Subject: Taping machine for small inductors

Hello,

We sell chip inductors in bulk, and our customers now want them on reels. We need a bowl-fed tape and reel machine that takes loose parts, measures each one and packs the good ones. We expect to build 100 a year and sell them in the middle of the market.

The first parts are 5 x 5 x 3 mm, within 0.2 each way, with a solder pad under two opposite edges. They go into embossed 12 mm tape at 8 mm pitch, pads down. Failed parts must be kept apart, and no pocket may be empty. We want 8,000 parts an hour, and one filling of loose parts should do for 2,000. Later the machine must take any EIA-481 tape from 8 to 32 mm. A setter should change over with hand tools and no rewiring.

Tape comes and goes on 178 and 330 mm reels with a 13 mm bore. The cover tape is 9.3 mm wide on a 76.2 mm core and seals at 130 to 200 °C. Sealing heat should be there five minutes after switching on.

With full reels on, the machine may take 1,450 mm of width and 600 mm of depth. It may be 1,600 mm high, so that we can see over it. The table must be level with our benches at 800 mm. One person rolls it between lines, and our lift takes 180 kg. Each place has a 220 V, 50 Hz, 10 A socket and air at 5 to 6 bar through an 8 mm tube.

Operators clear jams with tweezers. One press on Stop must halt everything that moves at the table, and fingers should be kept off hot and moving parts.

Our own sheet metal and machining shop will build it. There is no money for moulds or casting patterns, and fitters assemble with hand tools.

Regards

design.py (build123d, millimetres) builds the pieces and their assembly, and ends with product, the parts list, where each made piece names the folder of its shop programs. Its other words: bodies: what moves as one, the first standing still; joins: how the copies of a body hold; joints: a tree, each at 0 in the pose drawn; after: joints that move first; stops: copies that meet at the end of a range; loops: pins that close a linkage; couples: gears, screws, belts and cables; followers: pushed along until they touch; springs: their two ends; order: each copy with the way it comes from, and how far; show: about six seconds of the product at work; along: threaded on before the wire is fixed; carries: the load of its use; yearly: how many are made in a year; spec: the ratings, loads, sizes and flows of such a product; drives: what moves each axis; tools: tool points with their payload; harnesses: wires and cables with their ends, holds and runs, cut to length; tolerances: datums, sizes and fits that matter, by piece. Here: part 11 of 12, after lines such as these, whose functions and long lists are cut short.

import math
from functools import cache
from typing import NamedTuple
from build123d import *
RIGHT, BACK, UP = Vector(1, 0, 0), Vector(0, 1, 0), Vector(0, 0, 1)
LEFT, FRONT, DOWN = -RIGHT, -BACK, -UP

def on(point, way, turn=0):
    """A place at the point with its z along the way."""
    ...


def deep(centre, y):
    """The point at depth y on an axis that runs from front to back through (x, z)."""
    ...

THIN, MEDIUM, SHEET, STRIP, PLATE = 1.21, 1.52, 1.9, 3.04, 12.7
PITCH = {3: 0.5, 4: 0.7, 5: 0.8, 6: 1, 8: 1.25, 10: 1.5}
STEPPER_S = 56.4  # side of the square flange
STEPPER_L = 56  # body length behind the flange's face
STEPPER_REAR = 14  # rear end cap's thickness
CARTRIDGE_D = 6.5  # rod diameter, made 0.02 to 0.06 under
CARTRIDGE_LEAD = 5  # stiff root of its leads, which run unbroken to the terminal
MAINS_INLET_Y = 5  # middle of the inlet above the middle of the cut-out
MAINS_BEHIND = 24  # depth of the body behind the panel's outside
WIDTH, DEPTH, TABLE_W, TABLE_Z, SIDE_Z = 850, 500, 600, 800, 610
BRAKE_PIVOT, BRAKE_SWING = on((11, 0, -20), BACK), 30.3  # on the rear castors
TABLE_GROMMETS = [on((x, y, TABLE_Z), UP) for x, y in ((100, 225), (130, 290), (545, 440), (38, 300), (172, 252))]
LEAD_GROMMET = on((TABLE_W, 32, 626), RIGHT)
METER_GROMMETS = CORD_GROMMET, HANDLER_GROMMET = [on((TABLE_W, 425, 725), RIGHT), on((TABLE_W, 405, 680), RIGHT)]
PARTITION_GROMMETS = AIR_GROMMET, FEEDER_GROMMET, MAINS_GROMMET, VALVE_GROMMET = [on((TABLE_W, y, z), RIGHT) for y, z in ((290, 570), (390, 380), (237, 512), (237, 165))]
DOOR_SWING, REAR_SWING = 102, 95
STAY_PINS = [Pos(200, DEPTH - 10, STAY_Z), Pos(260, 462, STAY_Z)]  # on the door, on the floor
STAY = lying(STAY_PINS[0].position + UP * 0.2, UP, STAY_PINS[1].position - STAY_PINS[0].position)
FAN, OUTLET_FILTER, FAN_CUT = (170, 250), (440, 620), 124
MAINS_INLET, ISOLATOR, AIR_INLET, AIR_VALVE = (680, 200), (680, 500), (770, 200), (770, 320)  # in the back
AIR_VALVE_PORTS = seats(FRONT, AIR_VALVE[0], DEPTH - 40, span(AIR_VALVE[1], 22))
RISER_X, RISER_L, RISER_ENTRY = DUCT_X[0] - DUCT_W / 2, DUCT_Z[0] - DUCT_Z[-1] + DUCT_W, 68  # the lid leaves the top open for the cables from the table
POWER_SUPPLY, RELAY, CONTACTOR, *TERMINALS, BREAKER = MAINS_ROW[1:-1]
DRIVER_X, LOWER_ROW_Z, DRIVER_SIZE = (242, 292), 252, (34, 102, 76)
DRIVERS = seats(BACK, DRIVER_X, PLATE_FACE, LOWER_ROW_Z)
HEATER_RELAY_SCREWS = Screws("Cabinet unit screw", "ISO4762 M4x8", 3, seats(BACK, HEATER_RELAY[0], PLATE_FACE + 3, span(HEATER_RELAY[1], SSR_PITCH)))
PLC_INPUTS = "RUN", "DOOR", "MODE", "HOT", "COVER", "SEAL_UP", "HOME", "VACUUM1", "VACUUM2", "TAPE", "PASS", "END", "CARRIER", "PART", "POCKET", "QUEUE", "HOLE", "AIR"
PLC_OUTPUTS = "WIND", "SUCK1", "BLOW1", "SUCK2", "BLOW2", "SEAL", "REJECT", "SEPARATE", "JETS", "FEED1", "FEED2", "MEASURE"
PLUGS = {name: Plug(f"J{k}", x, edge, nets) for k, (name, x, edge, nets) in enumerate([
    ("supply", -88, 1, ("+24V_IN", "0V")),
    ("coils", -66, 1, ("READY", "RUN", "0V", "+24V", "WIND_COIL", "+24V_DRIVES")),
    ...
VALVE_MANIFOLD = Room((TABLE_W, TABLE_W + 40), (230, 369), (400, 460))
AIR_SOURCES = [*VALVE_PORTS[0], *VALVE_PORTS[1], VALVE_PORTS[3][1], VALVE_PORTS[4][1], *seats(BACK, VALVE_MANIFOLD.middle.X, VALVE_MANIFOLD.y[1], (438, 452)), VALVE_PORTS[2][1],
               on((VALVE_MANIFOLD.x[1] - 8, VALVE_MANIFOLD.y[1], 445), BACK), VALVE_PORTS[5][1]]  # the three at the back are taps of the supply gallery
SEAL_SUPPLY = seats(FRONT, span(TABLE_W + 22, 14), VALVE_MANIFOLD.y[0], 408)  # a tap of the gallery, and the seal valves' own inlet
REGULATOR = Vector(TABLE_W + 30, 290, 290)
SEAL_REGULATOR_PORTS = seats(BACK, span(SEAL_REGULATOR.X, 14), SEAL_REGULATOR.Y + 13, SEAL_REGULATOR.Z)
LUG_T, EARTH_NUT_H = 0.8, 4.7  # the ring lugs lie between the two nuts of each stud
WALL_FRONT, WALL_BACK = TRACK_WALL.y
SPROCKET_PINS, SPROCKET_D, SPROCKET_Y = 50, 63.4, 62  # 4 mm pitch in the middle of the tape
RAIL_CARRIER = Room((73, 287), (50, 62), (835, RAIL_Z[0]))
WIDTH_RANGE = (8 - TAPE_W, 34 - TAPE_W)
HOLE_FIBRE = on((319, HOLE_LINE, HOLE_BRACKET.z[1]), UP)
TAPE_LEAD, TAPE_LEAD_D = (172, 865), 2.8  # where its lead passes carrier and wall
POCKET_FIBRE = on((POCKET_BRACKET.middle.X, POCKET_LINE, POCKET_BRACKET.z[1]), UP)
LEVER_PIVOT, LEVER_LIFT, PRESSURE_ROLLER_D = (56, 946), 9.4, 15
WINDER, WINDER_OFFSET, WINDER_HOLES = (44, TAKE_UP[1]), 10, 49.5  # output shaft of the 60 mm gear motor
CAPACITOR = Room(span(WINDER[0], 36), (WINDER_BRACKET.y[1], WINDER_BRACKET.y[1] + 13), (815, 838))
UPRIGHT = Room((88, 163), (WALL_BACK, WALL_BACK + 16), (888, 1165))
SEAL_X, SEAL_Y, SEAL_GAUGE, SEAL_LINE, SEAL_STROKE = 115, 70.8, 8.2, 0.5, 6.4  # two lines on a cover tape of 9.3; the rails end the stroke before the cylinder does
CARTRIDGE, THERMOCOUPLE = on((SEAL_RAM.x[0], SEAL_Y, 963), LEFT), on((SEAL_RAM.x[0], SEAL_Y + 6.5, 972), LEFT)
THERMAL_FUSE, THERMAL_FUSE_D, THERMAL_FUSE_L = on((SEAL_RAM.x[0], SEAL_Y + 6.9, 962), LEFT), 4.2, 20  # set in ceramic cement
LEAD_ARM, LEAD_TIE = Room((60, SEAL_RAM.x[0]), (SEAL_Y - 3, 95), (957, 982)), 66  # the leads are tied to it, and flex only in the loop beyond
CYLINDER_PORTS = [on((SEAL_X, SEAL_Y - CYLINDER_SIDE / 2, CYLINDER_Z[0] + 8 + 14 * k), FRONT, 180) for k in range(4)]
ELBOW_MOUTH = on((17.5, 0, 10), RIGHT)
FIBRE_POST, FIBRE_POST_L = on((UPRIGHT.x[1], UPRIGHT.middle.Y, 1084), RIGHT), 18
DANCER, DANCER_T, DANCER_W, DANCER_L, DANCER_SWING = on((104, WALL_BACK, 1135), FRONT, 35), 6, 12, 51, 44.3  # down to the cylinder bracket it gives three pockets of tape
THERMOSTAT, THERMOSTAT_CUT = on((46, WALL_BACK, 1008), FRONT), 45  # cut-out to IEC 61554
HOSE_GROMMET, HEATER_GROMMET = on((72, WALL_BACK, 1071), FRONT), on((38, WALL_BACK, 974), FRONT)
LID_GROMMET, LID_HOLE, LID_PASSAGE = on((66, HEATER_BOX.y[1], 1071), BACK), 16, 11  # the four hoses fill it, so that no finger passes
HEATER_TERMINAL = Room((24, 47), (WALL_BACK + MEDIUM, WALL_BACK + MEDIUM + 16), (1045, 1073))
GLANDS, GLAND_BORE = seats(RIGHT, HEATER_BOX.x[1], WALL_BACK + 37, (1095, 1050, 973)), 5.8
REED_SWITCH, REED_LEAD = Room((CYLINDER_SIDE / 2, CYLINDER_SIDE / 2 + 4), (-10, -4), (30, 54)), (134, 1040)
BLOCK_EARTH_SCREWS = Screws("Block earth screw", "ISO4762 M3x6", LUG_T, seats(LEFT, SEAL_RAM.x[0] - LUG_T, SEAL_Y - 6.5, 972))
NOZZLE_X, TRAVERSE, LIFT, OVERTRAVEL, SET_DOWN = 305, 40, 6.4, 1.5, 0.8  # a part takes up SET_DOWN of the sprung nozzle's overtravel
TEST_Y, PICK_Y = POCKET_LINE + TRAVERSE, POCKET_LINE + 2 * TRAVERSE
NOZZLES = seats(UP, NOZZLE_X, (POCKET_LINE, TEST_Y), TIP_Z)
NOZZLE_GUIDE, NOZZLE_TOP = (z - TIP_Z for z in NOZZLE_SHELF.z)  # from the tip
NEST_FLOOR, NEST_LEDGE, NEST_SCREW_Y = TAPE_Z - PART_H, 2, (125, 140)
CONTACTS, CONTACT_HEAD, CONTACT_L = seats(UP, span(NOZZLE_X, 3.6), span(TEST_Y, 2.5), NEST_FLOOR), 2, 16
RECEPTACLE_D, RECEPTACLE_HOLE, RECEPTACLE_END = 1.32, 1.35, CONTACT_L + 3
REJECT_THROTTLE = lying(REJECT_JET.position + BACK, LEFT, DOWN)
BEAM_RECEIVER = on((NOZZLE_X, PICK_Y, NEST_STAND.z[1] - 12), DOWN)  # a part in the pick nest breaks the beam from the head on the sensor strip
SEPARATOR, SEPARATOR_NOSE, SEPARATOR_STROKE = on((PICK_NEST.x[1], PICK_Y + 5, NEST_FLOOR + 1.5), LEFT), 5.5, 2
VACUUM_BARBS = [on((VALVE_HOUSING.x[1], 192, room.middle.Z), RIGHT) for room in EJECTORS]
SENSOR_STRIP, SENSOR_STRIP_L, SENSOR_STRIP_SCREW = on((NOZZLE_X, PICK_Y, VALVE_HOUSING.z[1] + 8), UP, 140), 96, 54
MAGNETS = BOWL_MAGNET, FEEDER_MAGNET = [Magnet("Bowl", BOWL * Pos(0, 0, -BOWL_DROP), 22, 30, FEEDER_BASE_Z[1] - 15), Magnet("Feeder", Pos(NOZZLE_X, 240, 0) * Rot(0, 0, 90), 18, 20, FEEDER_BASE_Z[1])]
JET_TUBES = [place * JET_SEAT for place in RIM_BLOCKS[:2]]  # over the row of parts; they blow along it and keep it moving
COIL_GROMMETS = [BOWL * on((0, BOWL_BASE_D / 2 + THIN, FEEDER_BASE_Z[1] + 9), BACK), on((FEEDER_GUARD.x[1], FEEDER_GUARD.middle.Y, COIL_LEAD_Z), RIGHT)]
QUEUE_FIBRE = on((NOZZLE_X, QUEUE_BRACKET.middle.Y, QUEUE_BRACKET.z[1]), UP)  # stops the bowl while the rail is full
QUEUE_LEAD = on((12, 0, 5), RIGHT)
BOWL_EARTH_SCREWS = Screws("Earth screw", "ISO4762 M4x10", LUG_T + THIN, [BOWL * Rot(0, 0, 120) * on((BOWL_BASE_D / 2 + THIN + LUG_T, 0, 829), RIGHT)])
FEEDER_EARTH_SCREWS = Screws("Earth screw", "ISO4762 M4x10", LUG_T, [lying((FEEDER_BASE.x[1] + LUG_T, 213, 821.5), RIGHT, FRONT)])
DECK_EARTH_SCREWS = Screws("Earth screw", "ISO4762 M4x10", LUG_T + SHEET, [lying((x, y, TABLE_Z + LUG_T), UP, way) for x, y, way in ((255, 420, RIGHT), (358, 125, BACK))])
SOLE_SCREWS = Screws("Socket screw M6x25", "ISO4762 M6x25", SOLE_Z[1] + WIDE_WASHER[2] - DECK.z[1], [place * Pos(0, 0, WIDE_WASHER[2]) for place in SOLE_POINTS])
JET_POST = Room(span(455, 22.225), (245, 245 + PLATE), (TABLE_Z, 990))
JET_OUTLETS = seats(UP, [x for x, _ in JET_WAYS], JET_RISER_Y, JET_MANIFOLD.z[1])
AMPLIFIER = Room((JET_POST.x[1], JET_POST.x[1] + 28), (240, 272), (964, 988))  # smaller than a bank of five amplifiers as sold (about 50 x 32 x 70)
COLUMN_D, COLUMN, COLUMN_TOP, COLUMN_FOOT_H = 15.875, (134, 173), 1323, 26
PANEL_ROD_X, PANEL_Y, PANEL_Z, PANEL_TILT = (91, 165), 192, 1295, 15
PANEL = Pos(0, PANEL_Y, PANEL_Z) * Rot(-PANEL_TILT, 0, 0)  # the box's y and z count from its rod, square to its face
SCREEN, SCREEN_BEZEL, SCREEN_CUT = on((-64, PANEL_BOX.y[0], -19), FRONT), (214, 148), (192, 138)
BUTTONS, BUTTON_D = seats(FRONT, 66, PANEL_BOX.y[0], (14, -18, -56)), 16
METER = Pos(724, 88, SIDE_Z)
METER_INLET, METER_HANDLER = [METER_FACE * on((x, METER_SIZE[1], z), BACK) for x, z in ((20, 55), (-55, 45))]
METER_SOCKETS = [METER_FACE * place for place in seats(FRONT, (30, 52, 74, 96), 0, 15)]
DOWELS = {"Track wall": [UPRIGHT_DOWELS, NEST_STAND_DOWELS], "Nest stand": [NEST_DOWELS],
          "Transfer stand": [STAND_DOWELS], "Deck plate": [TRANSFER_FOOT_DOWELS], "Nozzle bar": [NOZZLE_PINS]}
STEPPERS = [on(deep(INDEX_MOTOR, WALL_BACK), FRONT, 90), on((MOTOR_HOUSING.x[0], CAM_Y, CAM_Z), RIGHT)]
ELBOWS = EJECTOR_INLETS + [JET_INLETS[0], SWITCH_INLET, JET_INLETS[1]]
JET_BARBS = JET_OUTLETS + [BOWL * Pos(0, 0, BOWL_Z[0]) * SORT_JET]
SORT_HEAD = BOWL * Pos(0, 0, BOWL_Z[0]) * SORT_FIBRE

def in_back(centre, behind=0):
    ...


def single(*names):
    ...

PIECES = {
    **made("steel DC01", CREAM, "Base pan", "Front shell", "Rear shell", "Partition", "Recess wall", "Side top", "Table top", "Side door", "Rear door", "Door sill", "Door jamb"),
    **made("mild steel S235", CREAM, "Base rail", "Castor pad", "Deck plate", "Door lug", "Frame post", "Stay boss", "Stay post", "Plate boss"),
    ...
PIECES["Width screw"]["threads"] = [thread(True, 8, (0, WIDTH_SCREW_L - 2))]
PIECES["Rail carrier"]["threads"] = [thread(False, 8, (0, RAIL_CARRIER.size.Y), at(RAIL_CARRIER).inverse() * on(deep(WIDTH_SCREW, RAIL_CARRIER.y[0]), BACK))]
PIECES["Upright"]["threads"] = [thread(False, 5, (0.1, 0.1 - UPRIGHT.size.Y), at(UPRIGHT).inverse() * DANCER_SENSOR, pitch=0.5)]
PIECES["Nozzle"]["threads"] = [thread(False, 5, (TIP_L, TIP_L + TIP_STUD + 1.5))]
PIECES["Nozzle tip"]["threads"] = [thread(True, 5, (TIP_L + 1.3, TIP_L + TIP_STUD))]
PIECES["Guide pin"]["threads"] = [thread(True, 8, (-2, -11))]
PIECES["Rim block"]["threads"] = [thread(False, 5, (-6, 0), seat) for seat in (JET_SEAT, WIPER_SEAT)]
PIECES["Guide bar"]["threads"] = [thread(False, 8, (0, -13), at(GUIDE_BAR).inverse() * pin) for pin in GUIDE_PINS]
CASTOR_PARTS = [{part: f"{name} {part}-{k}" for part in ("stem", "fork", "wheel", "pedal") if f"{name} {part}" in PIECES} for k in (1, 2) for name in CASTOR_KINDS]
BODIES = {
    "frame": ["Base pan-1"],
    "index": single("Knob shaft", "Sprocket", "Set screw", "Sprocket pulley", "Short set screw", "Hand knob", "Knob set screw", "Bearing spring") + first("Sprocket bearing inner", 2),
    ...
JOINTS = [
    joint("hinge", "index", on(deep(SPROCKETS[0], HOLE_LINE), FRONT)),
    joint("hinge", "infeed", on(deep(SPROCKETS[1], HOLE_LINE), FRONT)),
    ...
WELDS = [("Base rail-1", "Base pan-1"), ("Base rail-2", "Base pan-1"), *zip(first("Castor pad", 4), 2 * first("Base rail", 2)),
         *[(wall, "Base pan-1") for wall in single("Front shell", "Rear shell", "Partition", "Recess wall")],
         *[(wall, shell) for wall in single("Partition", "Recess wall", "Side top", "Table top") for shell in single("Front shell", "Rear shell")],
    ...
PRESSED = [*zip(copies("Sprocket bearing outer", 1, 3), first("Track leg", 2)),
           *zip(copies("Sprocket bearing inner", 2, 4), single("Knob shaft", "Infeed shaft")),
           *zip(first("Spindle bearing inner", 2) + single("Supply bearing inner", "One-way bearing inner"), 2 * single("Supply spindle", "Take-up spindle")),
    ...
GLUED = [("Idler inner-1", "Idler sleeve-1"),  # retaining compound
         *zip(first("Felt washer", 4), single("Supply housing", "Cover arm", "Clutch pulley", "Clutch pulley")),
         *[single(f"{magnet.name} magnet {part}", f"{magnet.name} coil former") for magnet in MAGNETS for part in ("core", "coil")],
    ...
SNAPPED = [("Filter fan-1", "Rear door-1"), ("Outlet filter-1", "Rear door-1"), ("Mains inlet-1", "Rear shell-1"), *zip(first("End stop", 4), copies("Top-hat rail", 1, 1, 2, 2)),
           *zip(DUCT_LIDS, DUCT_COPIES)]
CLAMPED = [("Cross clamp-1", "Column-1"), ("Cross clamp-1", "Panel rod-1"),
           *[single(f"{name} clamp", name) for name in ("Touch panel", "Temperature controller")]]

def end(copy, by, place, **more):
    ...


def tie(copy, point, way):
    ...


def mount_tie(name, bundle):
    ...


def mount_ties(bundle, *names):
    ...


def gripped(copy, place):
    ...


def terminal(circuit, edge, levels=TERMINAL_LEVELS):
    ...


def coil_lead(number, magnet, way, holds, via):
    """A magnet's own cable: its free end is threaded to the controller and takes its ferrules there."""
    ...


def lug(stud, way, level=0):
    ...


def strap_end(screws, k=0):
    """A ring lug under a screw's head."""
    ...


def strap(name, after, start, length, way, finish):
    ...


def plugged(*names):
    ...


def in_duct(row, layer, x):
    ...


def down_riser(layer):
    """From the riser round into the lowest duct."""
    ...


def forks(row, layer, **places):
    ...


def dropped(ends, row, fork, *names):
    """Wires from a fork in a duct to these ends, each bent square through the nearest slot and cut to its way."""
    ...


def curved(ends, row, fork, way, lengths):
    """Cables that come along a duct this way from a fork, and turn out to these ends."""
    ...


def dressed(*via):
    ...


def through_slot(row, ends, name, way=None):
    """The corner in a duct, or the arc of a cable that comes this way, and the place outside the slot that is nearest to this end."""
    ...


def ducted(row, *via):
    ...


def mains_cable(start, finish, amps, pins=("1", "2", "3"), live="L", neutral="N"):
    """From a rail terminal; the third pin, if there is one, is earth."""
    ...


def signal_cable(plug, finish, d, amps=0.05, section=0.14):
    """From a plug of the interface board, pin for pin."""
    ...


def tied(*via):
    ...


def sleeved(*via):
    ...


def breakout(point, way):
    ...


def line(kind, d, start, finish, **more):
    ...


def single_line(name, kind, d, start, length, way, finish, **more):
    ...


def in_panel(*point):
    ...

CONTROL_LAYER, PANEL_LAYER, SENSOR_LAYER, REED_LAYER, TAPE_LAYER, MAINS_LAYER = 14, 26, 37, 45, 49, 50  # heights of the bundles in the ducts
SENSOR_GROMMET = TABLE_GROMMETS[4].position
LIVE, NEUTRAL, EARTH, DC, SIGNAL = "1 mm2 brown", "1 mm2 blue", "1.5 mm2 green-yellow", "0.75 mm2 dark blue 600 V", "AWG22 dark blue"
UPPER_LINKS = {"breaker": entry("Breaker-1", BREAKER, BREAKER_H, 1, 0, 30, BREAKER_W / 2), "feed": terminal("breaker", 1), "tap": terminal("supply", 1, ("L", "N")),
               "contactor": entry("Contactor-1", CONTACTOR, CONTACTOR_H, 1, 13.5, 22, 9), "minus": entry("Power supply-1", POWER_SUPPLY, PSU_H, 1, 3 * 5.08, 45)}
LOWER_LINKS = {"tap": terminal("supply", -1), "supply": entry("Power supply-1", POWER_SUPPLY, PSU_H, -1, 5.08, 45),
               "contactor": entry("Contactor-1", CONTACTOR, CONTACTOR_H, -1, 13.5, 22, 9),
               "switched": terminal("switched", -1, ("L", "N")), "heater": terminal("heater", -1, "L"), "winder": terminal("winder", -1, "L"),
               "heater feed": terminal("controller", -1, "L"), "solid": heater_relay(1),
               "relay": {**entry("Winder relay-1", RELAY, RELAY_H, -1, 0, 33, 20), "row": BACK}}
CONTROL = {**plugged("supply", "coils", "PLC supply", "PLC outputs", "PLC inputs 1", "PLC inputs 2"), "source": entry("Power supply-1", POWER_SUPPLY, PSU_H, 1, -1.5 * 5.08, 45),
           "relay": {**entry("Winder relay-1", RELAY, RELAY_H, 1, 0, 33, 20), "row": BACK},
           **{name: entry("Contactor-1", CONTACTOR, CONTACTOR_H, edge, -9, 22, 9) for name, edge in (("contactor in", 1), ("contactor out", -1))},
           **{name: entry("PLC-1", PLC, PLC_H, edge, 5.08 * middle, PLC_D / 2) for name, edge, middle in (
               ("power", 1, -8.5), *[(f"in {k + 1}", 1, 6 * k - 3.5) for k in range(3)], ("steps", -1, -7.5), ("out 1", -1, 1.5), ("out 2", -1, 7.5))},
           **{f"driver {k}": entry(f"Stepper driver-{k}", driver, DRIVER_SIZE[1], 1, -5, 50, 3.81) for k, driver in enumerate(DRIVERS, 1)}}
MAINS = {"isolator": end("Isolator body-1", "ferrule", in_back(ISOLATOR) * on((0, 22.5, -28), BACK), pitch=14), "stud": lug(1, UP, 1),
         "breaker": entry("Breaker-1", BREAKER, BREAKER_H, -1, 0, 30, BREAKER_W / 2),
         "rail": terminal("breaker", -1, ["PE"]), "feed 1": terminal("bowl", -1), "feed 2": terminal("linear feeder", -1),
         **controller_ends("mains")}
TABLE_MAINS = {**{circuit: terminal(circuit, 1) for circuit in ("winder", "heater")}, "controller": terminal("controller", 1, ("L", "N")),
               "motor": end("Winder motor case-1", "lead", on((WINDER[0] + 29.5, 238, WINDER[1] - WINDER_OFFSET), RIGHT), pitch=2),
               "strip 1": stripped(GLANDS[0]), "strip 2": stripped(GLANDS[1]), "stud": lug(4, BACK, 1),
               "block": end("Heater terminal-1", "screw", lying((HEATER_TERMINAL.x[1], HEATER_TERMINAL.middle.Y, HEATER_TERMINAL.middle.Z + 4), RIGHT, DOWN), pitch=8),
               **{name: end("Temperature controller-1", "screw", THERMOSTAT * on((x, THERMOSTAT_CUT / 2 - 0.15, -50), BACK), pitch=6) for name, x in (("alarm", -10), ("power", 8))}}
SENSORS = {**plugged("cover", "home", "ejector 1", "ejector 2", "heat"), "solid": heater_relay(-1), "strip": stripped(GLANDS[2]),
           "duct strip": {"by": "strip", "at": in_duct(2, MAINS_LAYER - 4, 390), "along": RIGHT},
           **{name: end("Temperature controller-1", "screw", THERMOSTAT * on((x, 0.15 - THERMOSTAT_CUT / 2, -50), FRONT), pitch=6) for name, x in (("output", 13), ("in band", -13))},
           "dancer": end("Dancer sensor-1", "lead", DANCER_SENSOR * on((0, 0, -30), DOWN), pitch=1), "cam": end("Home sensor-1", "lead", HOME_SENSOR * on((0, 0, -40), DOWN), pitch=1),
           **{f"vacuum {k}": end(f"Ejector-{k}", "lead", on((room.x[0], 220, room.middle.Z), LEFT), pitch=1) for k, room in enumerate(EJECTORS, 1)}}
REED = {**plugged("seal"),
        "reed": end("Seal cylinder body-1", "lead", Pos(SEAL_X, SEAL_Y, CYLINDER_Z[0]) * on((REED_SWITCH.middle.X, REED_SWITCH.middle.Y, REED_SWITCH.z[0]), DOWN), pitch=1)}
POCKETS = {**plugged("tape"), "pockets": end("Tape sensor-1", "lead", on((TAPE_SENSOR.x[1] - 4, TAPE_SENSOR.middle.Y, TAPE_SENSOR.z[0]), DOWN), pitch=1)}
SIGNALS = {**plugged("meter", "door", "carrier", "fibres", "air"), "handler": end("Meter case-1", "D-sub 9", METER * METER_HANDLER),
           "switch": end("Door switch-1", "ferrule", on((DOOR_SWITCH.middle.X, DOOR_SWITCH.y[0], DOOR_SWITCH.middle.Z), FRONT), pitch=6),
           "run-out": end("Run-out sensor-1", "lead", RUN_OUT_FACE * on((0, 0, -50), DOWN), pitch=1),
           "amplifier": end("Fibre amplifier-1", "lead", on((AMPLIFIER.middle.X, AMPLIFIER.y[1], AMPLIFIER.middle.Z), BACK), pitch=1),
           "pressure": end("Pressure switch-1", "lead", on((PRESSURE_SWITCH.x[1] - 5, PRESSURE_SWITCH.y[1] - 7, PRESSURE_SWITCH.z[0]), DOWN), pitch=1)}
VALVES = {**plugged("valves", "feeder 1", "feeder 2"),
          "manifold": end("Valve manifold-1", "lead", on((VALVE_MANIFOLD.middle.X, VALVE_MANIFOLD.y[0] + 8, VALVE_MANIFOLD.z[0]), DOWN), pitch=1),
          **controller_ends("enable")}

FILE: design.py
AIR_USERS = [*[(f"Throttle-{k}", port * ELBOW_MOUTH) for k, port in enumerate(CYLINDER_PORTS, 1)], ("Separator body-1", SEPARATOR * on((0, 0, -16), DOWN)),
             *[(f"Air elbow-{k}", ELBOWS[k - 1] * ELBOW_MOUTH) for k in (3, 1, 2)], ("Throttle-5", REJECT_THROTTLE * ELBOW_MOUTH),
             *[(f"Air elbow-{k}", ELBOWS[k - 1] * ELBOW_MOUTH) for k in (4, 5)]]
INLET_TABS = in_back(MAINS_INLET) * on((0, MAINS_INLET_Y, -MAINS_BEHIND - 1), DOWN)
PHASES = [("A+", "black"), ("A-", "green"), ("B+", "red"), ("B-", "blue")]
HEAT_SIGNALS = [("SSR PLUS", "brown", "output.1", "solid.1"), ("SSR MINUS", "white", "output.2", "solid.2"),
                ("+24V_SENSE", "grey", "in band.1", "heat.1"), ("HOT", "black", "in band.2", "heat.2")]  # net, colour, end in the heater box, end in the cabinet
HARNESSES = [
    single_line("Air inlet", "PU hose 8x5 blue", 8, end("Air inlet-1", "fitting", in_back(AIR_INLET) * on((0, 0, -26), DOWN)),
                190, [[770, 405, 255]], end("Air valve body-1", "fitting", AIR_VALVE_PORTS[0])),
    single_line("Air supply", "PU hose 8x5 blue", 8, end("Air valve body-1", "fitting", AIR_VALVE_PORTS[1]),
                230, [], end("Filter regulator-1", "fitting", on(REGULATOR + BACK * 20, BACK))),
    single_line("Manifold feed", "PU hose 8x5 blue", 8, end("Filter regulator-1", "fitting", on(REGULATOR + RIGHT * 20, RIGHT)), 205, [[700, 310, 315], [650, 335, 345]],
                end("Valve manifold-1", "fitting", on((VALVE_MANIFOLD.middle.X, 335, VALVE_MANIFOLD.z[0]), DOWN))),
    *[single_line(f"Seal air {k}", "PU hose 4x2.5 black", 4, end("Valve manifold-1", "fitting", port), 166, [[port.position.X, 180, 388]], end("Seal regulator-1", "fitting", other))
      for k, (port, other) in enumerate(zip(SEAL_SUPPLY, SEAL_REGULATOR_PORTS), 1)],
    {"name": "Air",
     "ends": {**{f"port {k}": end(copy, "fitting", mouth) for k, (copy, mouth) in enumerate(AIR_USERS, 1)},
              **{f"valve {k}": end("Valve manifold-1", "fitting", port) for k, port in enumerate(AIR_SOURCES, 1)}},
     "holds": {"box": breakout(HOSE_GROMMET.position + FRONT * 6, BACK), **{f"d{k}": mount_tie(f"air {k}", 12.7) for k in (1, 2, 3, 4)},
               "post": tie("Jet post-1", (JET_POST.middle.X, JET_POST.y[1] + 3.6, 870), DOWN),
               "stand": breakout((130, 300, 850), DOWN), "top": mount_tie("jet air", 8), "track": mount_tie("reject air", 4),
               "wall": breakout(AIR_GROMMET.position + LEFT * 14, RIGHT), "fan": breakout((TABLE_W + 45, 290, 530), DOWN)},
     "runs": [*[[f"port {k}", length, [68, 62, z], "box"] for k, (length, z) in enumerate(((90, 1046), (85, 1056), (80, 1066), (80, 1078)), 1)],
              tied("box", 595, LID_GROMMET.position, [72, 222, 1020], [100, 230, 900], [100, 230, 790], [110, 310, 725],
                   "d1", 116, "d2", 116, "d3", 111, "d4", 260, [575, 335, 720], [550, 295, 610], "wall", 80, "fan"),
              ["port 5", 300, [362, 175, 965], [415, 225, 1000], [440, 268, 975], [448, 268, 920], "post"], ["port 6", 110, [484, 282, 925], [462, 274, 898], "post"],
              ["port 11", 85, [481, 274, 914], [462, 268, 893], "post"],
              ["port 10", 160, [484, 236, 840], [530, 255, 812], "top"],
              tied("post", 170, [480, 268, 830], [535, 280, 815], "top", 465, [553, 385, 828], [549, 436, TABLE_Z], [545, 400, 660], [545, 310, 575], "wall"),
              *[[f"port {k}", length, [195, 310, z], [140, 310, 930], "stand"] for k, length, z in ((7, 255, 1020), (8, 275, 1040))],
              ["port 9", 48, "track", 275, [218, 122, 896], [196, 145, 882], [178, 200, 862], [160, 280, 885], "stand"], tied("stand", 180, [130, 296, TABLE_Z], [145, 330, 750], "d1"),
              *[["fan", length, *([[630, 389, 490]] if k in (7, 8, 10) else []), f"valve {k}"] for k, length in enumerate((95, 90, 85, 80, 80, 90, 185, 170, 75, 180, 100), 1)]],
     "cables": [line("PU hose 4x2.5 white" if k == 5 else "PU hose 4x2.5 black", 4, f"valve {k}", f"port {k}") for k in range(1, len(AIR_USERS) + 1)]},
    *[single_line(f"Vacuum {k}", "silicone hose 4.5x2.5 white", 4.5, end(f"Hose barb-{3 - k}", "fitting", VACUUM_BARBS[2 - k] * Pos(0, 0, 6)), length, way,
                  end(f"Nozzle cap-{k}", "fitting", NOZZLES[k - 1] * Pos(0, 0, NOZZLE_TOP + 16)))
      for k, length, way in ((1, 195, [[324, 168, 1066], [322, 100, 1052]]), (2, 150, [[320, 174, 1046], [321, 132, 1038]]))],  # both bow out to the right of the beam
    *[single_line(f"Bowl jet {k}", f"PU hose 3x2 {colour}", 3, end(f"Jet barb-{3 - k}", "fitting", JET_OUTLETS[2 - k] * Pos(0, 0, 6)), length, way,
                  end(f"Jet tube-{k}", "fitting", JET_TUBES[k - 1] * Pos(0, 0, 9)))
      for k, colour, length,
      way in ((1, "black", 250, [[470, 240, 1000], [505, 310, 975], [510, 375, 995], [495, 384, 1030]]), (2, "white", 240, [[425, 245, 995], [370, 320, 990], [320, 372, 1012]]))],
    single_line("Sorting jet", "PU hose 3x2 black", 3, end("Jet barb-3", "fitting", JET_BARBS[2] * Pos(0, 0, 6)), 410,
                [[484, 226, 990], [503, 250, 965], [503, 375, 925], [472, 455, 925], [415, 497, 931]], end("Jet barb-4", "fitting", JET_BARBS[3] * Pos(0, 0, 6))),
    {"name": "Fibres",
     "ends": {"pocket": end("Fibre head-1", "lead", POCKET_FIBRE * Pos(0, 0, 14)), "part": end("Beam head-1", "lead", SENSOR_STRIP * Pos(0, 0, STRIP + 14)),
              "nest": end("Beam head-2", "lead", BEAM_RECEIVER * Pos(0, 0, 14)), "hole": end("Hole fibre head-1", "lead", HOLE_FIBRE * Pos(0, 0, 13)),
              "queue": end("Angled fibre head-1", "lead", QUEUE_FIBRE * QUEUE_LEAD),
              "amplifier": end("Fibre amplifier-1", "spring", on((AMPLIFIER.x[0] + 8, AMPLIFIER.y[1] - 6, AMPLIFIER.z[0]), DOWN))},
     "holds": {"post": tie("Fibre post-1", FIBRE_POST.position + RIGHT * (FIBRE_POST_L + 1.6), DOWN),
               "wall": mount_tie("fibres", 5.2), "table": mount_tie("hole fibre", 2.6), "fork": breakout((445, 272, 826), RIGHT + UP * 0.6)},
     "runs": [["part", 200, [290, 146, 1142], [254, 136, 1153], [205, 124, 1138], "post", 220, [176, 116, 1035], [174, 118, 950], "wall"],
              ["pocket", 225, [179, 98, 1018], [178, 130, 985], "wall"], ["queue", 230, [358, 258, 950], [376, 260, 900], [392, 264, 836], "fork"],
              ["nest", 240, [322, 152, 868], [365, 185, 840], [385, 240, 822], [412, 264, 818], "fork"],
              ["hole", 305, [333, 88, 992], [360, 128, 968], [362, 142, 860], "table", 145, [374, 238, 814], [412, 262, 824], "fork"],
              tied("wall", 355, [250, 128, 835], [290, 134, 808], [340, 141, 805], [368, 200, 805], [408, 256, 810], "fork", 155, [474, 270, 875], "amplifier")],
     "cables": [line("plastic fibre black", 2.6, head, "amplifier") for head in ("pocket", "part", "nest", "queue", "hole")]},
    single_line("Sorting fibre", "plastic fibre black", 2.6, end("Sort fibre head-1", "lead", SORT_HEAD * Pos(0, 0, 13)), 335,
                [[430, 466, 876], [480, 425, 872], [493, 360, 885], [492, 290, 905]],
                end("Fibre amplifier-1", "spring", on((AMPLIFIER.x[1] - 2, AMPLIFIER.y[1] - 6, AMPLIFIER.z[0]), DOWN))),
    {"name": "Heater", "after": "Heater grommet-1",
     "ends": {"cartridge": end("Cartridge heater leads-1", "lead", CARTRIDGE * Pos(0, 0, CARTRIDGE_LEAD), pitch=0.4 * CARTRIDGE_D),
              "fuse": end("Thermal fuse-1", "lead", THERMAL_FUSE * Pos(0, 0, 2), pitch=1.8),
              "probe": end("Thermocouple-1", "lead", THERMOCOUPLE * Pos(0, 0, 6)),
              "terminal": end("Heater terminal-1", "screw", on((HEATER_TERMINAL.x[0], HEATER_TERMINAL.middle.Y, HEATER_TERMINAL.middle.Z), LEFT, 90), pitch=8),
              "controller": end("Temperature controller-1", "screw", THERMOSTAT * on((0, 0.15 - THERMOSTAT_CUT / 2, -50), FRONT), pitch=6),
              "block": {"on": "Block earth screw-1", "by": "ring M3", "at": BLOCK_EARTH_SCREWS.places[0].position + RIGHT * LUG_T, "out": UP, "row": LEFT}, "stud": lug(4, DOWN)},
     "holds": {"arm": tie("Lead arm-1", (LEAD_TIE, SEAL_Y, LEAD_ARM.z[0] + THIN + 3), LEFT), "in": mount_tie("heater", 5.6)},
     "runs": [sleeved("cartridge", 25, "arm"), sleeved("fuse", 29, "arm"), ["probe", 28, "arm"], ["block", 65, [84, 62, 996], [78, 66, 975], "arm"],
              sleeved("arm", 85, [44, 80, 968], HEATER_GROMMET.position, "in", 135, [20, 152, 976], [12, 130, 1030], "terminal"),
              ["in", 36, "controller"], ["in", 150, [22, 155, 974], [13, 145, 1020], "stud"]],
     "wires": [*[[net, f"terminal.{pin}", lead, "AWG22 white silicone", 0.45]
                 for net, pin, lead in (("HEAT L", 1, "fuse.1"), ("HEAT FUSED", 3, "fuse.2"), ("HEAT FUSED", 3, "cartridge.1"), ("N", 2, "cartridge.2"))],
               ["TC PLUS", "controller.1", "probe.1", "AWG28 white PTFE"], ["TC MINUS", "controller.2", "probe.2", "AWG28 white PTFE"],
               ["PE", "stud.1", "block.1", "AWG20 green-yellow silicone"]]},
    {"name": "Steppers",
     "ends": {**{f"motor {k}": end(f"Stepper motor leads-{k}", "lead", motor * on((0, -STEPPER_S / 2 - 12, 0.6 * STEPPER_REAR - STEPPER_L), FRONT), pitch=1.6)
                 for k, motor in enumerate(STEPPERS, 1)},
              **{f"driver {k}": end(f"Stepper driver-{k}", "ferrule", driver * on((-5, 20, DRIVER_SIZE[2]), UP, 90), pitch=5.08) for k, driver in enumerate(DRIVERS, 1)}},
     "holds": {"table": breakout((126, 283, 825), DOWN), **mount_ties(9, "motors", "motors 1", "motors 2", "motors 3")},
     "runs": [["motor 1", 185, [192, 180, 850], [140, 245, 855], "table"], ["motor 2", 130, "table"],
              tied("table", 85, [127, 284, 790], "motors", 170, [150, 205, 735], "motors 1", 131, "motors 2", 131, "motors 3"),
              ["motors 3", 230, [183, 250, 310], [215, 305, 262], "driver 1"], ["motors 3", 265, [183, 255, 320], [255, 310, 275], "driver 2"]],
     "cables": [line("4x0.5 cable black", 5, f"driver {k}", f"motor {k}",
                     cores=[[f"M{k} {phase}", str(pin), str(pin), colour, 2.8] for pin, (phase, colour) in enumerate(PHASES, 1)]) for k in (1, 2)]},
    coil_lead(1, BOWL_MAGNET, BACK, {"top": mount_tie("bowl", 5), "wall": mount_tie("bowl lead", 5)},
              [200, COIL_GROMMETS[0].position, [408, 492, 860], [445, 496, 830], "top", 360, [520, 458, 830], [543, 448, 810], [547, 446, 760], "wall",
               555, [570, 402, 420], FEEDER_GROMMET.position + BACK * 4 + UP * 3, [684, 374, 384], [704, 290, 388]]),
    coil_lead(2, FEEDER_MAGNET, FRONT, {"top": mount_tie("feeder", 5), "wall": mount_tie("feeder lead", 5)},
              [170, COIL_GROMMETS[1].position, [385, 240, 850], [420, 262, 822], "top", 500, [488, 350, 808], [482, 418, 825], [505, 444, 835], [540, 441, 810], [544, 436, 760], "wall",
               540, [568, 388, 416], FEEDER_GROMMET.position + FRONT * 4 + DOWN * 3, [676, 366, 376], [696, 290, 376]]),
    {"name": "Panel", "after": "@operator panel",
     "ends": {"screen": end("Touch panel-1", "screw", PANEL * SCREEN * on((SCREEN_CUT[0] / 2 - 0.15, 56, -26), RIGHT), pitch=3.81),
              **{name: end(copy, "solder", PANEL * button * on((0, 0, -30), DOWN), pitch=5)
                 for name, copy, button in zip(("start", "stop", "mode"), single("Start button body", "Stop button body", "Selector body"), BUTTONS)},
              **plugged("panel")},
     "holds": {"riser": breakout(in_duct(0, PANEL_LAYER, RISER_X) + DOWN * 30, DOWN), "box": breakout(in_panel(PANEL_ROD_X[0] - 10, -4, 38), RIGHT),
               **{f"c{k}": tie("Column-1", (COLUMN[0] - 11, COLUMN[1] + 4, z), DOWN) for k, z in enumerate((1230, 900), 1)}},
     "runs": [["screen", 52, "box"],
              *[[name, length, in_panel(62, 8, button.position.Z + 12), "box"] for name, length, button in zip(("start", "stop", "mode"), (55, 80, 115), BUTTONS)],
              {"via": ["box", 145, [114, 204, 1322], [117, 212, 1290], "c1", 335, [112, 190, 1100], "c2", 295, [102, 219, 830], [104, 219, 785], [160, 222, 748], "riser"],
               "cover": "blue spiral"},
              ducted(4, "riser", 0, in_duct(2, PANEL_LAYER, RISER_X), *through_slot(2, plugged("panel"), "panel"), "panel")],
     "wires": [["+24V", "panel.1", "screen.1", "AWG22 red", 0.4], ["0V", "panel.2", "screen.2", "AWG22 blue", 0.4], ["+24V", "screen.1", "mode.1", "AWG22 red", 0.01],
               ["DOOR", "panel.7", "stop.1", "AWG24 red", 0.15], ["READY", "stop.2", "start.1", "AWG24 red", 0.15], ["READY", "panel.5", "start.1", "AWG24 blue", 0.15],
               ["RUN", "panel.6", "start.2", "AWG24 blue", 0.15], ["MODE", "panel.8", "mode.2", "AWG24 blue", 0.01]],
     "cables": [line("2x0.14 twisted pair white", 2.6, "panel", "screen", cores=[["RS485_A", "3", "3", "white"], ["RS485_B", "4", "4", "brown"]])]},
    {"name": "Test leads",
     "ends": {**{f"plug {k}": end("Meter case-1", "BNC", METER * socket * Pos(0, 0, 42), drawn=f"Test plug-{k}", keyed="coloured rings") for k, socket in enumerate(METER_SOCKETS, 1)},
              "nest": end("Contact receptacle-1", "solder", on((NOZZLE_X, TEST_Y, NEST_FLOOR - RECEPTACLE_END), DOWN),
                          pins={str(k): pin.position + DOWN * RECEPTACLE_END for k, pin in enumerate(CONTACTS, 1)})},
     "holds": {"wall": breakout(LEAD_GROMMET.position + RIGHT * 6, RIGHT), **{f"d{k}": mount_tie(f"test {k}", 6) for k in (1, 2, 3, 4)}},
     "runs": [tied("nest", 495, [300, 114, 870], [250, 116, 835], [192, 135, 814], [178, 172, 818], [170, 208, 814], [146, 250, 818],
                   [140, 275, 828], [136, 287, TABLE_Z], [152, 290, 752], "d1", 116, "d2", 116, "d3", 111, "d4", 350,
                   [572, 240, 760], [572, 180, 740], [568, 90, 650], "wall"),
              *[["wall", length, *way, f"plug {k}"] for k, (length, way) in enumerate(((205, [[650, -6, 612], [720, 4, 628]]), (230, [[680, -10, 612], [745, 2, 626]]),
                                                                                      (235, [[700, 6, 616], [775, 8, 630]]), (270, [[730, -10, 613], [800, 6, 632]])), 1)]],
     "cables": [line("coax grey", 2.5, f"plug {k}", "nest", cores=[[net, "1", str(k), "white", 0.1]]) for k, net in enumerate(("L CUR", "L POT", "H POT", "H CUR"), 1)]},
    {"name": "Upper links", "after": HEATER_RELAY_SCREWS.copies[-1], "ends": UPPER_LINKS, "holds": forks(0, 32, fork=355),
     "runs": [*dropped(UPPER_LINKS, 0, "fork", "feed", "tap", "contactor", "minus"),
              dressed("feed", 0, *[in_duct(0, 32, unit.position.X) for unit in (TERMINALS[-1], BREAKER)], "breaker")],
     "wires": [["L", "breaker.1", "feed.L", LIVE, 2], ["N", "breaker.2", "feed.N", NEUTRAL, 2], ["L", "tap.L", "contactor.1", LIVE, 0.52], ["N", "tap.N", "contactor.2", NEUTRAL, 0.52],
               ["PE", "feed.PE", "minus.1", EARTH]]},
    {"name": "Lower links", "after": HEATER_RELAY_SCREWS.copies[-1], "ends": LOWER_LINKS, "holds": forks(1, 32, left=310, right=360),
     "runs": [ducted(1, "left", 51, "right"), *dropped(LOWER_LINKS, 1, "left", "supply", "relay", "winder", "heater", "switched"),
              *dropped(LOWER_LINKS, 1, "right", "contactor", "tap", "heater feed", "solid")],
     "wires": [["L", "tap.L", "supply.3", LIVE, 0.6], ["N", "tap.N", "supply.2", NEUTRAL, 0.6], ["PE", "tap.PE", "supply.1", EARTH],
               ["L RUN", "contactor.1", "switched.L", LIVE, 0.4], ["N RUN", "contactor.2", "switched.N", NEUTRAL, 0.52], ["L", "heater feed.L", "solid.1", LIVE, 0.45],
               ["L RUN", "contactor.1", "relay.1", LIVE, 0.12], ["L HEAT", "solid.2", "heater.L", LIVE, 0.45], ["L WIND", "relay.2", "winder.L", LIVE, 0.12]]},
    {"name": "Control", "after": HEATER_RELAY_SCREWS.copies[-1], "ends": CONTROL,
     "holds": {**forks(0, CONTROL_LAYER, top=235), **forks(1, CONTROL_LAYER, middle=285, inputs=335), **forks(2, CONTROL_LAYER, low=222, board=305, outputs=385),
               "riser": breakout(in_duct(1, CONTROL_LAYER, RISER_X) + DOWN * 40, DOWN)},
     "runs": [ducted(4, "top", 0, in_duct(0, CONTROL_LAYER, RISER_X), "riser", 0, in_duct(2, CONTROL_LAYER, RISER_X), "low"),
              ducted(1, "riser", 0, in_duct(1, CONTROL_LAYER, RISER_X), "middle", 51, "inputs"), ducted(2, "low", 84, "board", 81, "outputs"),
              *dropped(CONTROL, 0, "top", "source", "relay", "contactor in"), *dropped(CONTROL, 1, "middle", "contactor out", "power"),
              *dropped(CONTROL, 1, "inputs", "in 1", "in 2", "in 3"), *dropped(CONTROL, 2, "low", "driver 1", "driver 2"),
              *dropped(CONTROL, 2, "board", "steps", "supply", "coils"), *dropped(CONTROL, 2, "outputs", "out 1", "out 2", "PLC supply", "PLC outputs", "PLC inputs 1", "PLC inputs 2")],
     "wires": [["+24V_IN", "source.1", "supply.1", DC, 1.8], ["0V", "source.3", "supply.2", DC, 1.8], ["+24V_IN", "source.2", "contactor in.3", DC, 3.2],
               ["+24V_DRIVES", "contactor out.3", "driver 1.1", DC, 2.6], ["+24V_DRIVES", "driver 1.1", "driver 2.1", DC, 1.3], ["+24V_DRIVES", "contactor out.3", "coils.6", SIGNAL, 0.6],
               ["0V", "source.4", "driver 1.2", DC, 2.6], ["0V", "driver 1.2", "driver 2.2", DC, 1.3],
               ["READY", "coils.1", "contactor in.2", SIGNAL, 0.15], ["RUN", "coils.2", "contactor out.2", SIGNAL, 0.15], ["RUN", "contactor out.2", "contactor in.1", SIGNAL, 0.15],
               ["0V", "coils.3", "contactor out.1", SIGNAL, 0.15], ["+24V", "coils.4", "relay.1", SIGNAL, 0.01], ["WIND_COIL", "coils.5", "relay.2", SIGNAL, 0.01],
               *[[net, f"PLC supply.{pin}", f"power.{pin}", SIGNAL, 0.4 * (pin < 3)] for pin, net in enumerate(PLUGS["PLC supply"].nets, 1)],
               *[[net, f"PLC inputs {k // 9 + 1}.{k % 9 + 1}", f"in {k // 6 + 1}.{k % 6 + 1}", SIGNAL] for k, net in enumerate(PLC_INPUTS)],
               *[[net, f"PLC outputs.{k + 1}", f"out {k // 6 + 1}.{k % 6 + 1}", SIGNAL] for k, net in enumerate(PLC_OUTPUTS)],
               *[[net, f"steps.{3 * k + pin - 5}", f"driver {k}.{pin}", SIGNAL] for k in (1, 2) for pin, net in enumerate((f"STEP{k}", f"DIRECTION{k}", "0V"), 3)]]},
    {"name": "Inlet", "after": "Earth nut-1",
     "ends": {"inlet": end("Mains inlet-1", "spade 6.3", INLET_TABS, pins={net: (INLET_TABS * Pos(x, y)).position for net, x, y in (("L", 7, 2), ("N", -7, 2), ("PE", 0, -2))},
                           fitted_in_place=True),
              "isolator": end("Isolator body-1", "ferrule", in_back(ISOLATOR) * on((0, -22.5, -28), FRONT), pitch=14), "stud": lug(1, DOWN)},
     "holds": {"fork": breakout((MAINS_INLET[0], 418, 228), UP), "wall": mount_tie("inlet", 5)},
     "runs": [["inlet", 58, (INLET_TABS * Pos(0, 0, 35)).position, "fork"], {"via": ["fork", 160, "wall", 120, "isolator"], "cover": "sleeve"},
              ["fork", 120, [700, 445, 255], [718, 480, 238], "stud"]],
     "wires": [["L IN", "inlet.L", "isolator.1", LIVE, 2], ["N IN", "inlet.N", "isolator.2", NEUTRAL, 2], ["PE", "inlet.PE", "stud.1", EARTH]]},
    {"name": "Mains", "after": "Earth nut-1", "ends": MAINS,
     "holds": {"earth": mount_tie("earth", 3), "top": mount_tie("mains", 9), "wall": breakout(MAINS_GROMMET.position + RIGHT * 20, RIGHT), **forks(1, MAINS_LAYER - 4, fork=455)},
     "runs": [["stud", 165, "earth", 250, [720, 470, 575], "top"], ["isolator", 135, "top", 240, [700, 290, 575], [670, 240, 520], "wall"], tied("wall", 166, "fork"),
              *curved(MAINS, 1, "fork", LEFT, {"breaker": 89, "rail": 115, "feed 1": 155, "feed 2": 148}),
              ["wall", 180, [680, 215, 510], [700, 165, 502], "controller 1"], ["wall", 285, [685, 215, 490], [712, 180, 400], "controller 2"]],
     "wires": [["PE", "stud.1", "rail.PE", EARTH]],
     "cables": [line("2x1 mains cable black", 6, "isolator", "breaker", cores=[["L MAIN", "1", "1", "brown", 2], ["N MAIN", "2", "2", "blue", 2]]),
                *[mains_cable(f"feed {k}", f"controller {k}", 0.2, live="L RUN", neutral="N RUN") for k in (1, 2)]]},
    {"name": "Valves", "after": "Earth nut-2", "ends": VALVES,
     "holds": {"wall": breakout(VALVE_GROMMET.position + RIGHT * 15, RIGHT), **forks(3, MAINS_LAYER - 4, fork=480)},
     "runs": [["manifold", 265, [628, 222, 320], [648, 228, 210], "wall"], ["controller 1", 360, [692, 150, 390], [690, 215, 200], "wall"],
              ["controller 2", 210, [688, 160, 235], [670, 225, 175], "wall"],
              tied("wall", 136, "fork"), *curved(VALVES, 3, "fork", LEFT, {"valves": 110, "feeder 1": 100, "feeder 2": 90})],
     "cables": [signal_cable("valves", "manifold", 5, 0.6, 0.25), *[signal_cable(f"feeder {k}", f"controller {k}", 3.6, 0.01, 0.25) for k in (1, 2)]]},
    {"name": "Table mains", "after": "Panel lid screw-4", "ends": TABLE_MAINS,
     "holds": {**forks(0, MAINS_LAYER, fork=305), "wall": mount_tie("table mains", 12), "table": breakout(TABLE_GROMMETS[3].position + UP * 20, DOWN),
               **{f"gland {k}": gripped(f"Cable gland-{k}", GLANDS[k - 1] * Pos(0, 0, 6)) for k in (1, 2)}},
     "runs": [*curved(TABLE_MAINS, 0, "fork", RIGHT, {"winder": 75, "heater": 105, "controller": 120}),
              tied("fork", 350, in_duct(0, MAINS_LAYER, 180), [60, 275, 675], "wall", 100, TABLE_GROMMETS[3].position, "table"),
              ["table", 165, [70, 290, 870], [100, 262, 895], "motor"],
              ["table", 390, [60, 270, 945], [100, 205, 1030], [116, 165, 1075], [128, 146, 1090], "gland 1", 17, "strip 1"],
              ["table", 355, [70, 270, 945], [104, 205, 1000], [116, 165, 1025], [128, 146, 1043], "gland 2", 17, "strip 2"], sleeved("strip 2", 37, "power"),
              ["strip 1", 75, [35, 160, 1094], "stud"], sleeved("strip 1", 92, [42, 150, 1075], "alarm"), sleeved("strip 1", 85, [52, 136, 1092], [62, 120, 1076], "block")],
     "wires": [["L HEAT", "strip 1.1", "alarm.1", "0.75 mm2 brown", 0.45],
               ["HEAT L", "alarm.2", "block.1", "0.75 mm2 brown", 0.45], ["N", "strip 1.2", "block.2", "0.75 mm2 blue", 0.45],
               ["PE", "strip 1.3", "stud.1", "0.75 mm2 green-yellow"], ["L", "strip 2.1", "power.1", "0.75 mm2 brown", 0.03], ["N", "strip 2.2", "power.2", "0.75 mm2 blue", 0.03]],
     "cables": [mains_cable("winder", "motor", 0.12, live="L WIND", neutral="N RUN"), mains_cable("heater", "strip 1", 0.45, live="L HEAT"),
                mains_cable("controller", "strip 2", 0.03, ("1", "2"))]},

    single_line("Capacitor", "2x0.5 mains cable black", 5, end("Run capacitor-1", "lead", on((WINDER[0], CAPACITOR.y[1], CAPACITOR.middle.Z), BACK), pitch=2), 110, [],
                end("Winder motor case-1", "lead", on((WINDER[0], 238, WINDER[1] - WINDER_OFFSET - 29.5), DOWN), pitch=2),
                cores=[["L WIND", "1", "1", "brown", 0.08], ["SECOND WINDING", "2", "2", "black", 0.08]]),
    {"name": "Sensors", "after": "Panel lid screw-4", "ends": SENSORS,
     "holds": {"upright": mount_tie("dancer", 3), "low": mount_tie("dancer low", 3), "stand": mount_tie("stand", 8), "gland": gripped("Cable gland-3", GLANDS[2] * Pos(0, 0, 6)),
               "table": breakout(SENSOR_GROMMET + UP * 15, DOWN), "riser": breakout(in_duct(2, SENSOR_LAYER, RISER_X) + UP * 45, DOWN), **forks(3, SENSOR_LAYER, left=300, right=340)},
     "runs": [["dancer", 85, [132, 150, 1140], "upright", 145, [117, 130, 1030], "low", 230, [116, 142, 912], [165, 190, 890], [172, 240, 865], "table"],
              ["output", 37, [64, 150, 968], "strip", 17, "gland", 250, [135, 146, 950], [156, 185, 902], [166, 240, 872], "table"],
              ["cam", 115, [183, 215, 921], [200, 255, 925], "stand"], ["vacuum 1", 190, [198, 232, 1030], [208, 258, 985], "stand"],
              ["vacuum 2", 215, [192, 232, 1045], [204, 260, 985], "stand"],
              tied("stand", 95, "table", 455, [176, 248, 775], in_duct(0, SENSOR_LAYER, RISER_X), "riser", 315, *down_riser(SENSOR_LAYER), "left", 41, "right"),
              ["riser", 230, *[in_duct(2, MAINS_LAYER - 4, x) for x in (RISER_X + 30, 340)], "duct strip"], *dropped(SENSORS, 2, "duct strip", "solid", "heat"),
              ["strip", 66, [55, 146, 970], [38, 158, 969], "in band"],
              *curved(SENSORS, 3, "left", RIGHT, {"cover": 90, "home": 115}), *curved(SENSORS, 3, "right", RIGHT, {"ejector 1": 90, "ejector 2": 100})],
     "wires": [[net, f"{strip}.{pin}", finish, f"0.34 mm2 {colour}", 0.02] for pin, (net, colour, *finishes) in enumerate(HEAT_SIGNALS, 1)
               for strip, finish in zip(("strip", "duct strip"), finishes)],
     "cables": [signal_cable("cover", "dancer", 2.8), signal_cable("home", "cam", 3.2), *[signal_cable(f"ejector {k}", f"vacuum {k}", 4, 0.1) for k in (1, 2)],
                line("4x0.34 cable black", 5.6, "duct strip", "strip", cores=[[net, str(pin), str(pin), colour, 0.02] for pin, (net, colour, _, _) in enumerate(HEAT_SIGNALS, 1)])]},
    {"name": "Reed lead", "after": "Panel lid screw-4", "ends": REED, "holds": {"upright": mount_tie("reed", 3)},
     "runs": [["reed", 130, deep(REED_LEAD, 90), deep(REED_LEAD, UPRIGHT.y[1]), [133, 137, 1025], "upright",
               1105, [140, 135, 915], [162, 190, 880], [164, 240, 850], SENSOR_GROMMET + LEFT * 9,
               in_duct(0, REED_LAYER, RISER_X), *down_riser(REED_LAYER), *through_slot(3, REED, "seal", RIGHT), "seal"]],
     "cables": [signal_cable("seal", "reed", 2.6)]},
    {"name": "Tape lead", "after": "Panel lid screw-4", "ends": POCKETS,
     "holds": {"carrier": mount_tie("pockets", TAPE_LEAD_D), "bush": gripped("Lead bush-1", on(deep(TAPE_LEAD, RAIL_CARRIER.middle.Y), BACK)), "stand": mount_tie("tape", TAPE_LEAD_D)},
     "runs": [["pockets", 56, [294, 54, 869], [286, 43, 869], "carrier", 140, [232, 38, 841], [206, 35, 843],
               [178, 31, 860], "bush", 190, deep(TAPE_LEAD, WALL_BACK), [180, 140, 890], [205, 170, 880],
               "stand", 995, [200, 240, 845], SENSOR_GROMMET + RIGHT * 9, in_duct(0, TAPE_LAYER, RISER_X), *down_riser(TAPE_LAYER), *through_slot(3, POCKETS, "tape", RIGHT), "tape"]],
     "cables": [signal_cable("tape", "pockets", TAPE_LEAD_D)]},
    {"name": "Signals", "ends": SIGNALS,
     "holds": {"post": tie("Jet post-1", (JET_POST.x[1] + 3.4, JET_POST.middle.Y, 845), DOWN), "top": mount_tie("jet signals", 7),
               **mount_ties(10, *[f"signals {k}" for k in (1, 2, 3, 4)]), **forks(3, 33, fork=540)},
     "runs": [["amplifier", 155, [478, 287, 955], [476, 262, 885], "post"], ["pressure", 48, "post"],
              tied("post", 120, [495, 268, 810], "top", 370, [526, 380, 820], [538, 420, 830], [540, 436, TABLE_Z],
                   [548, 428, 720], [575, 385, 660], "signals 1", 170, [582, 245, 640], "signals 2", 161, "signals 3", 161,
                   "signals 4", 110, "fork"),
              ["handler", 200, [650, 402, 655], HANDLER_GROMMET.position, [575, 385, 668], "signals 1"],
              ["switch", 110, "signals 1"], ["run-out", 175, [485, 215, 654], [550, 212, 640], "signals 2"],
              *curved(SIGNALS, 3, "fork", LEFT, {"meter": 135, "door": 120, "carrier": 110, "fibres": 100, "air": 85})],
     "cables": [signal_cable("meter", "handler", 4), signal_cable("door", "switch", 3.6, 0.15, 0.25), signal_cable("carrier", "run-out", 3.5), signal_cable("fibres", "amplifier", 3.7),
                signal_cable("air", "pressure", 3.2)]},
    {"name": "Meter cord", "ends": {"feed": terminal("meter", 1), "meter": end("Meter case-1", "C13", METER * METER_INLET)}, "holds": mount_ties(5.7, "cord"),
     "runs": [["meter", 275, [700, 425, 680], CORD_GROMMET.position, [568, 415, 748], "cord", 365,
               [574, 310, 755], [572, 265, 715], *[in_duct(0, MAINS_LAYER, x) for x in (535, 420)], "feed"]],
     "cables": [mains_cable("feed", "meter", 0.1)]},
    {"name": "Fan", "after": "Lock cam-1",
     "ends": {"feed": terminal("fan", 1), "fan": end("Filter fan-1", "spring", on((FAN[0] - 45, DEPTH - 35, FAN[1] + FAN_CUT / 2 - 0.2), UP), pitch=5)},
     "holds": mount_ties(5.7, "fan 1", "fan 2", "door 1", "door 2"),
     "runs": [["feed", 465, *[in_duct(0, MAINS_LAYER - 10, x) + UP * 5 for x in (350, 180)], [85, 280, 715],
               "fan 1", 73, "fan 2", 290, [98, 455, 730], [105, 455, 620], "door 1", 131, "door 2", 115,
               [105, 455, 365], "fan"]],
     "cables": [mains_cable("feed", "fan", 0.1)]},
    strap("Rear door", "Door pin-4", lug(2, RIGHT), 225, [[175, 470, 735], [165, 440, 690], [143, 470, 650]], lug(3, UP)),
    strap("Side door", "Door pin-2", lug(5, LEFT), 235, [[685, 115, 570], [695, 75, 520]], lug(6, BACK)),
    strap("Bowl", SOLE_SCREWS.copies[2], strap_end(DECK_EARTH_SCREWS), 95, [[295, 432, 824]], strap_end(BOWL_EARTH_SCREWS)),
    strap("Feeder", SOLE_SCREWS.copies[2], strap_end(DECK_EARTH_SCREWS, 1), 78, [], strap_end(FEEDER_EARTH_SCREWS)),
]

POCKET_TURN = 2 * 360 / SPROCKET_PINS  # the sprocket's turn for one pocket of 8

product = {
    "name": "Bowl-fed tape and reel machine",
    "yearly": 100,
    "pieces": PIECES,
    "bodies": BODIES,
    "joins": [[*pair, how] for how, pairs in (("weld", WELDS), ("press", PRESSED), ("glue", GLUED), ("snap", SNAPPED), ("clamp", CLAMPED)) for pair in pairs]
    + [["Reject bin-1", "Table top-1", "rests"], ["Meter case-1", "Side top-1", "rests"]],
    "tolerances": {"together": [list(dowels.together) for groups in DOWELS.values() for dowels in groups if dowels.together]},
    "joints": JOINTS,
    "stops": [{"joint": "track width", "at": WIDTH_RANGE[0], "between": ["Carrier foot-1", "Track wall-1"]},
              {"joint": "track width", "at": WIDTH_RANGE[1], "between": ["Rail carrier-1", "Width lock nut-1"]},
              {"joint": "width lock", "at": 0, "between": ["Width lock nut-1", "Rail carrier-1"]},
              {"joint": "pressure lever", "at": 0, "between": ["Pressure roller-1", "Sprocket-1"]},
              {"joint": "pressure lever", "at": LEVER_LIFT, "between": ["Pressure lever-1", "Tape lip-1"]},
              {"joint": "seal", "at": SEAL_STROKE, "between": ["Seal blade-1", "Front rail-1"]},
              {"joint": "dancer", "at": 0, "between": ["Dancer lever-1", "Dancer stop-1"]},
              {"joint": "dancer", "at": DANCER_SWING, "between": ["Dancer lever-1", "Cylinder bracket-1"]},
              *[{"joint": f"nozzle {k}", "at": end, "between": pair}
                for k in (1, 2) for end, pair in ((0, [f"Nozzle cap-{k}", "Nozzle bar-1"]), (OVERTRAVEL, [f"Nozzle-{k}", f"Nozzle bush-{k}"]))],
              {"joint": "side door", "at": 0, "between": ["Side door-1", "Door latch-1"]},
              *[{"joint": f"wheel brake {k}", "at": BRAKE_SWING, "between": [CASTOR_PARTS[k - 1][part] for part in ("pedal", "wheel")]} for k in (2, 4)],
              {"joint": "side door", "at": DOOR_SWING, "between": ["Side door-1", "Front shell-1"]},
              {"joint": "rear door", "at": REAR_SWING, "between": ["Door stay-1", "Stay pin-2"]},
              {"joint": "rear door", "at": 0, "between": ["Rear door-1", "Door switch-1"]}],
    "loops": [{"between": ["door stay", "frame"], "type": "slot", "at": STAY_PINS[1].position + UP * 2, "axis": UP, "along": Plane(STAY).x_dir}],
    "couples": [{"follows": "index motor", "drive": "index", "between": ["Motor pulley-1", "Sprocket pulley-1"], "belt": "Index belt-1"},
                {"follows": "idler", "drive": "index", "between": ["Idler outer-1", "Sprocket pulley-1"], "belt": "Index belt-1", "crossed": True},
                {"follows": "pressure roller", "drive": "index", "between": ["Pressure roller-1", "Sprocket-1"], "friction": True},
                {"follows": "winder", "drive": "take-up", "between": ["Winder pulley-1", "Clutch pulley-1"], "belt": "Round belt-1"},
                {"follows": "track width", "drive": "width screw", "ratio": PITCH[8] / 360, "between": ["Rail carrier-1", "Width screw-1"]}],
    "followers": [{"joint": "lift", "between": ["Cam roller outer-1", "Lift cam-1"], "toward": -1},
                  {"joint": "traverse", "between": ["Pusher-1", "Traverse cam-1"], "toward": 1}],
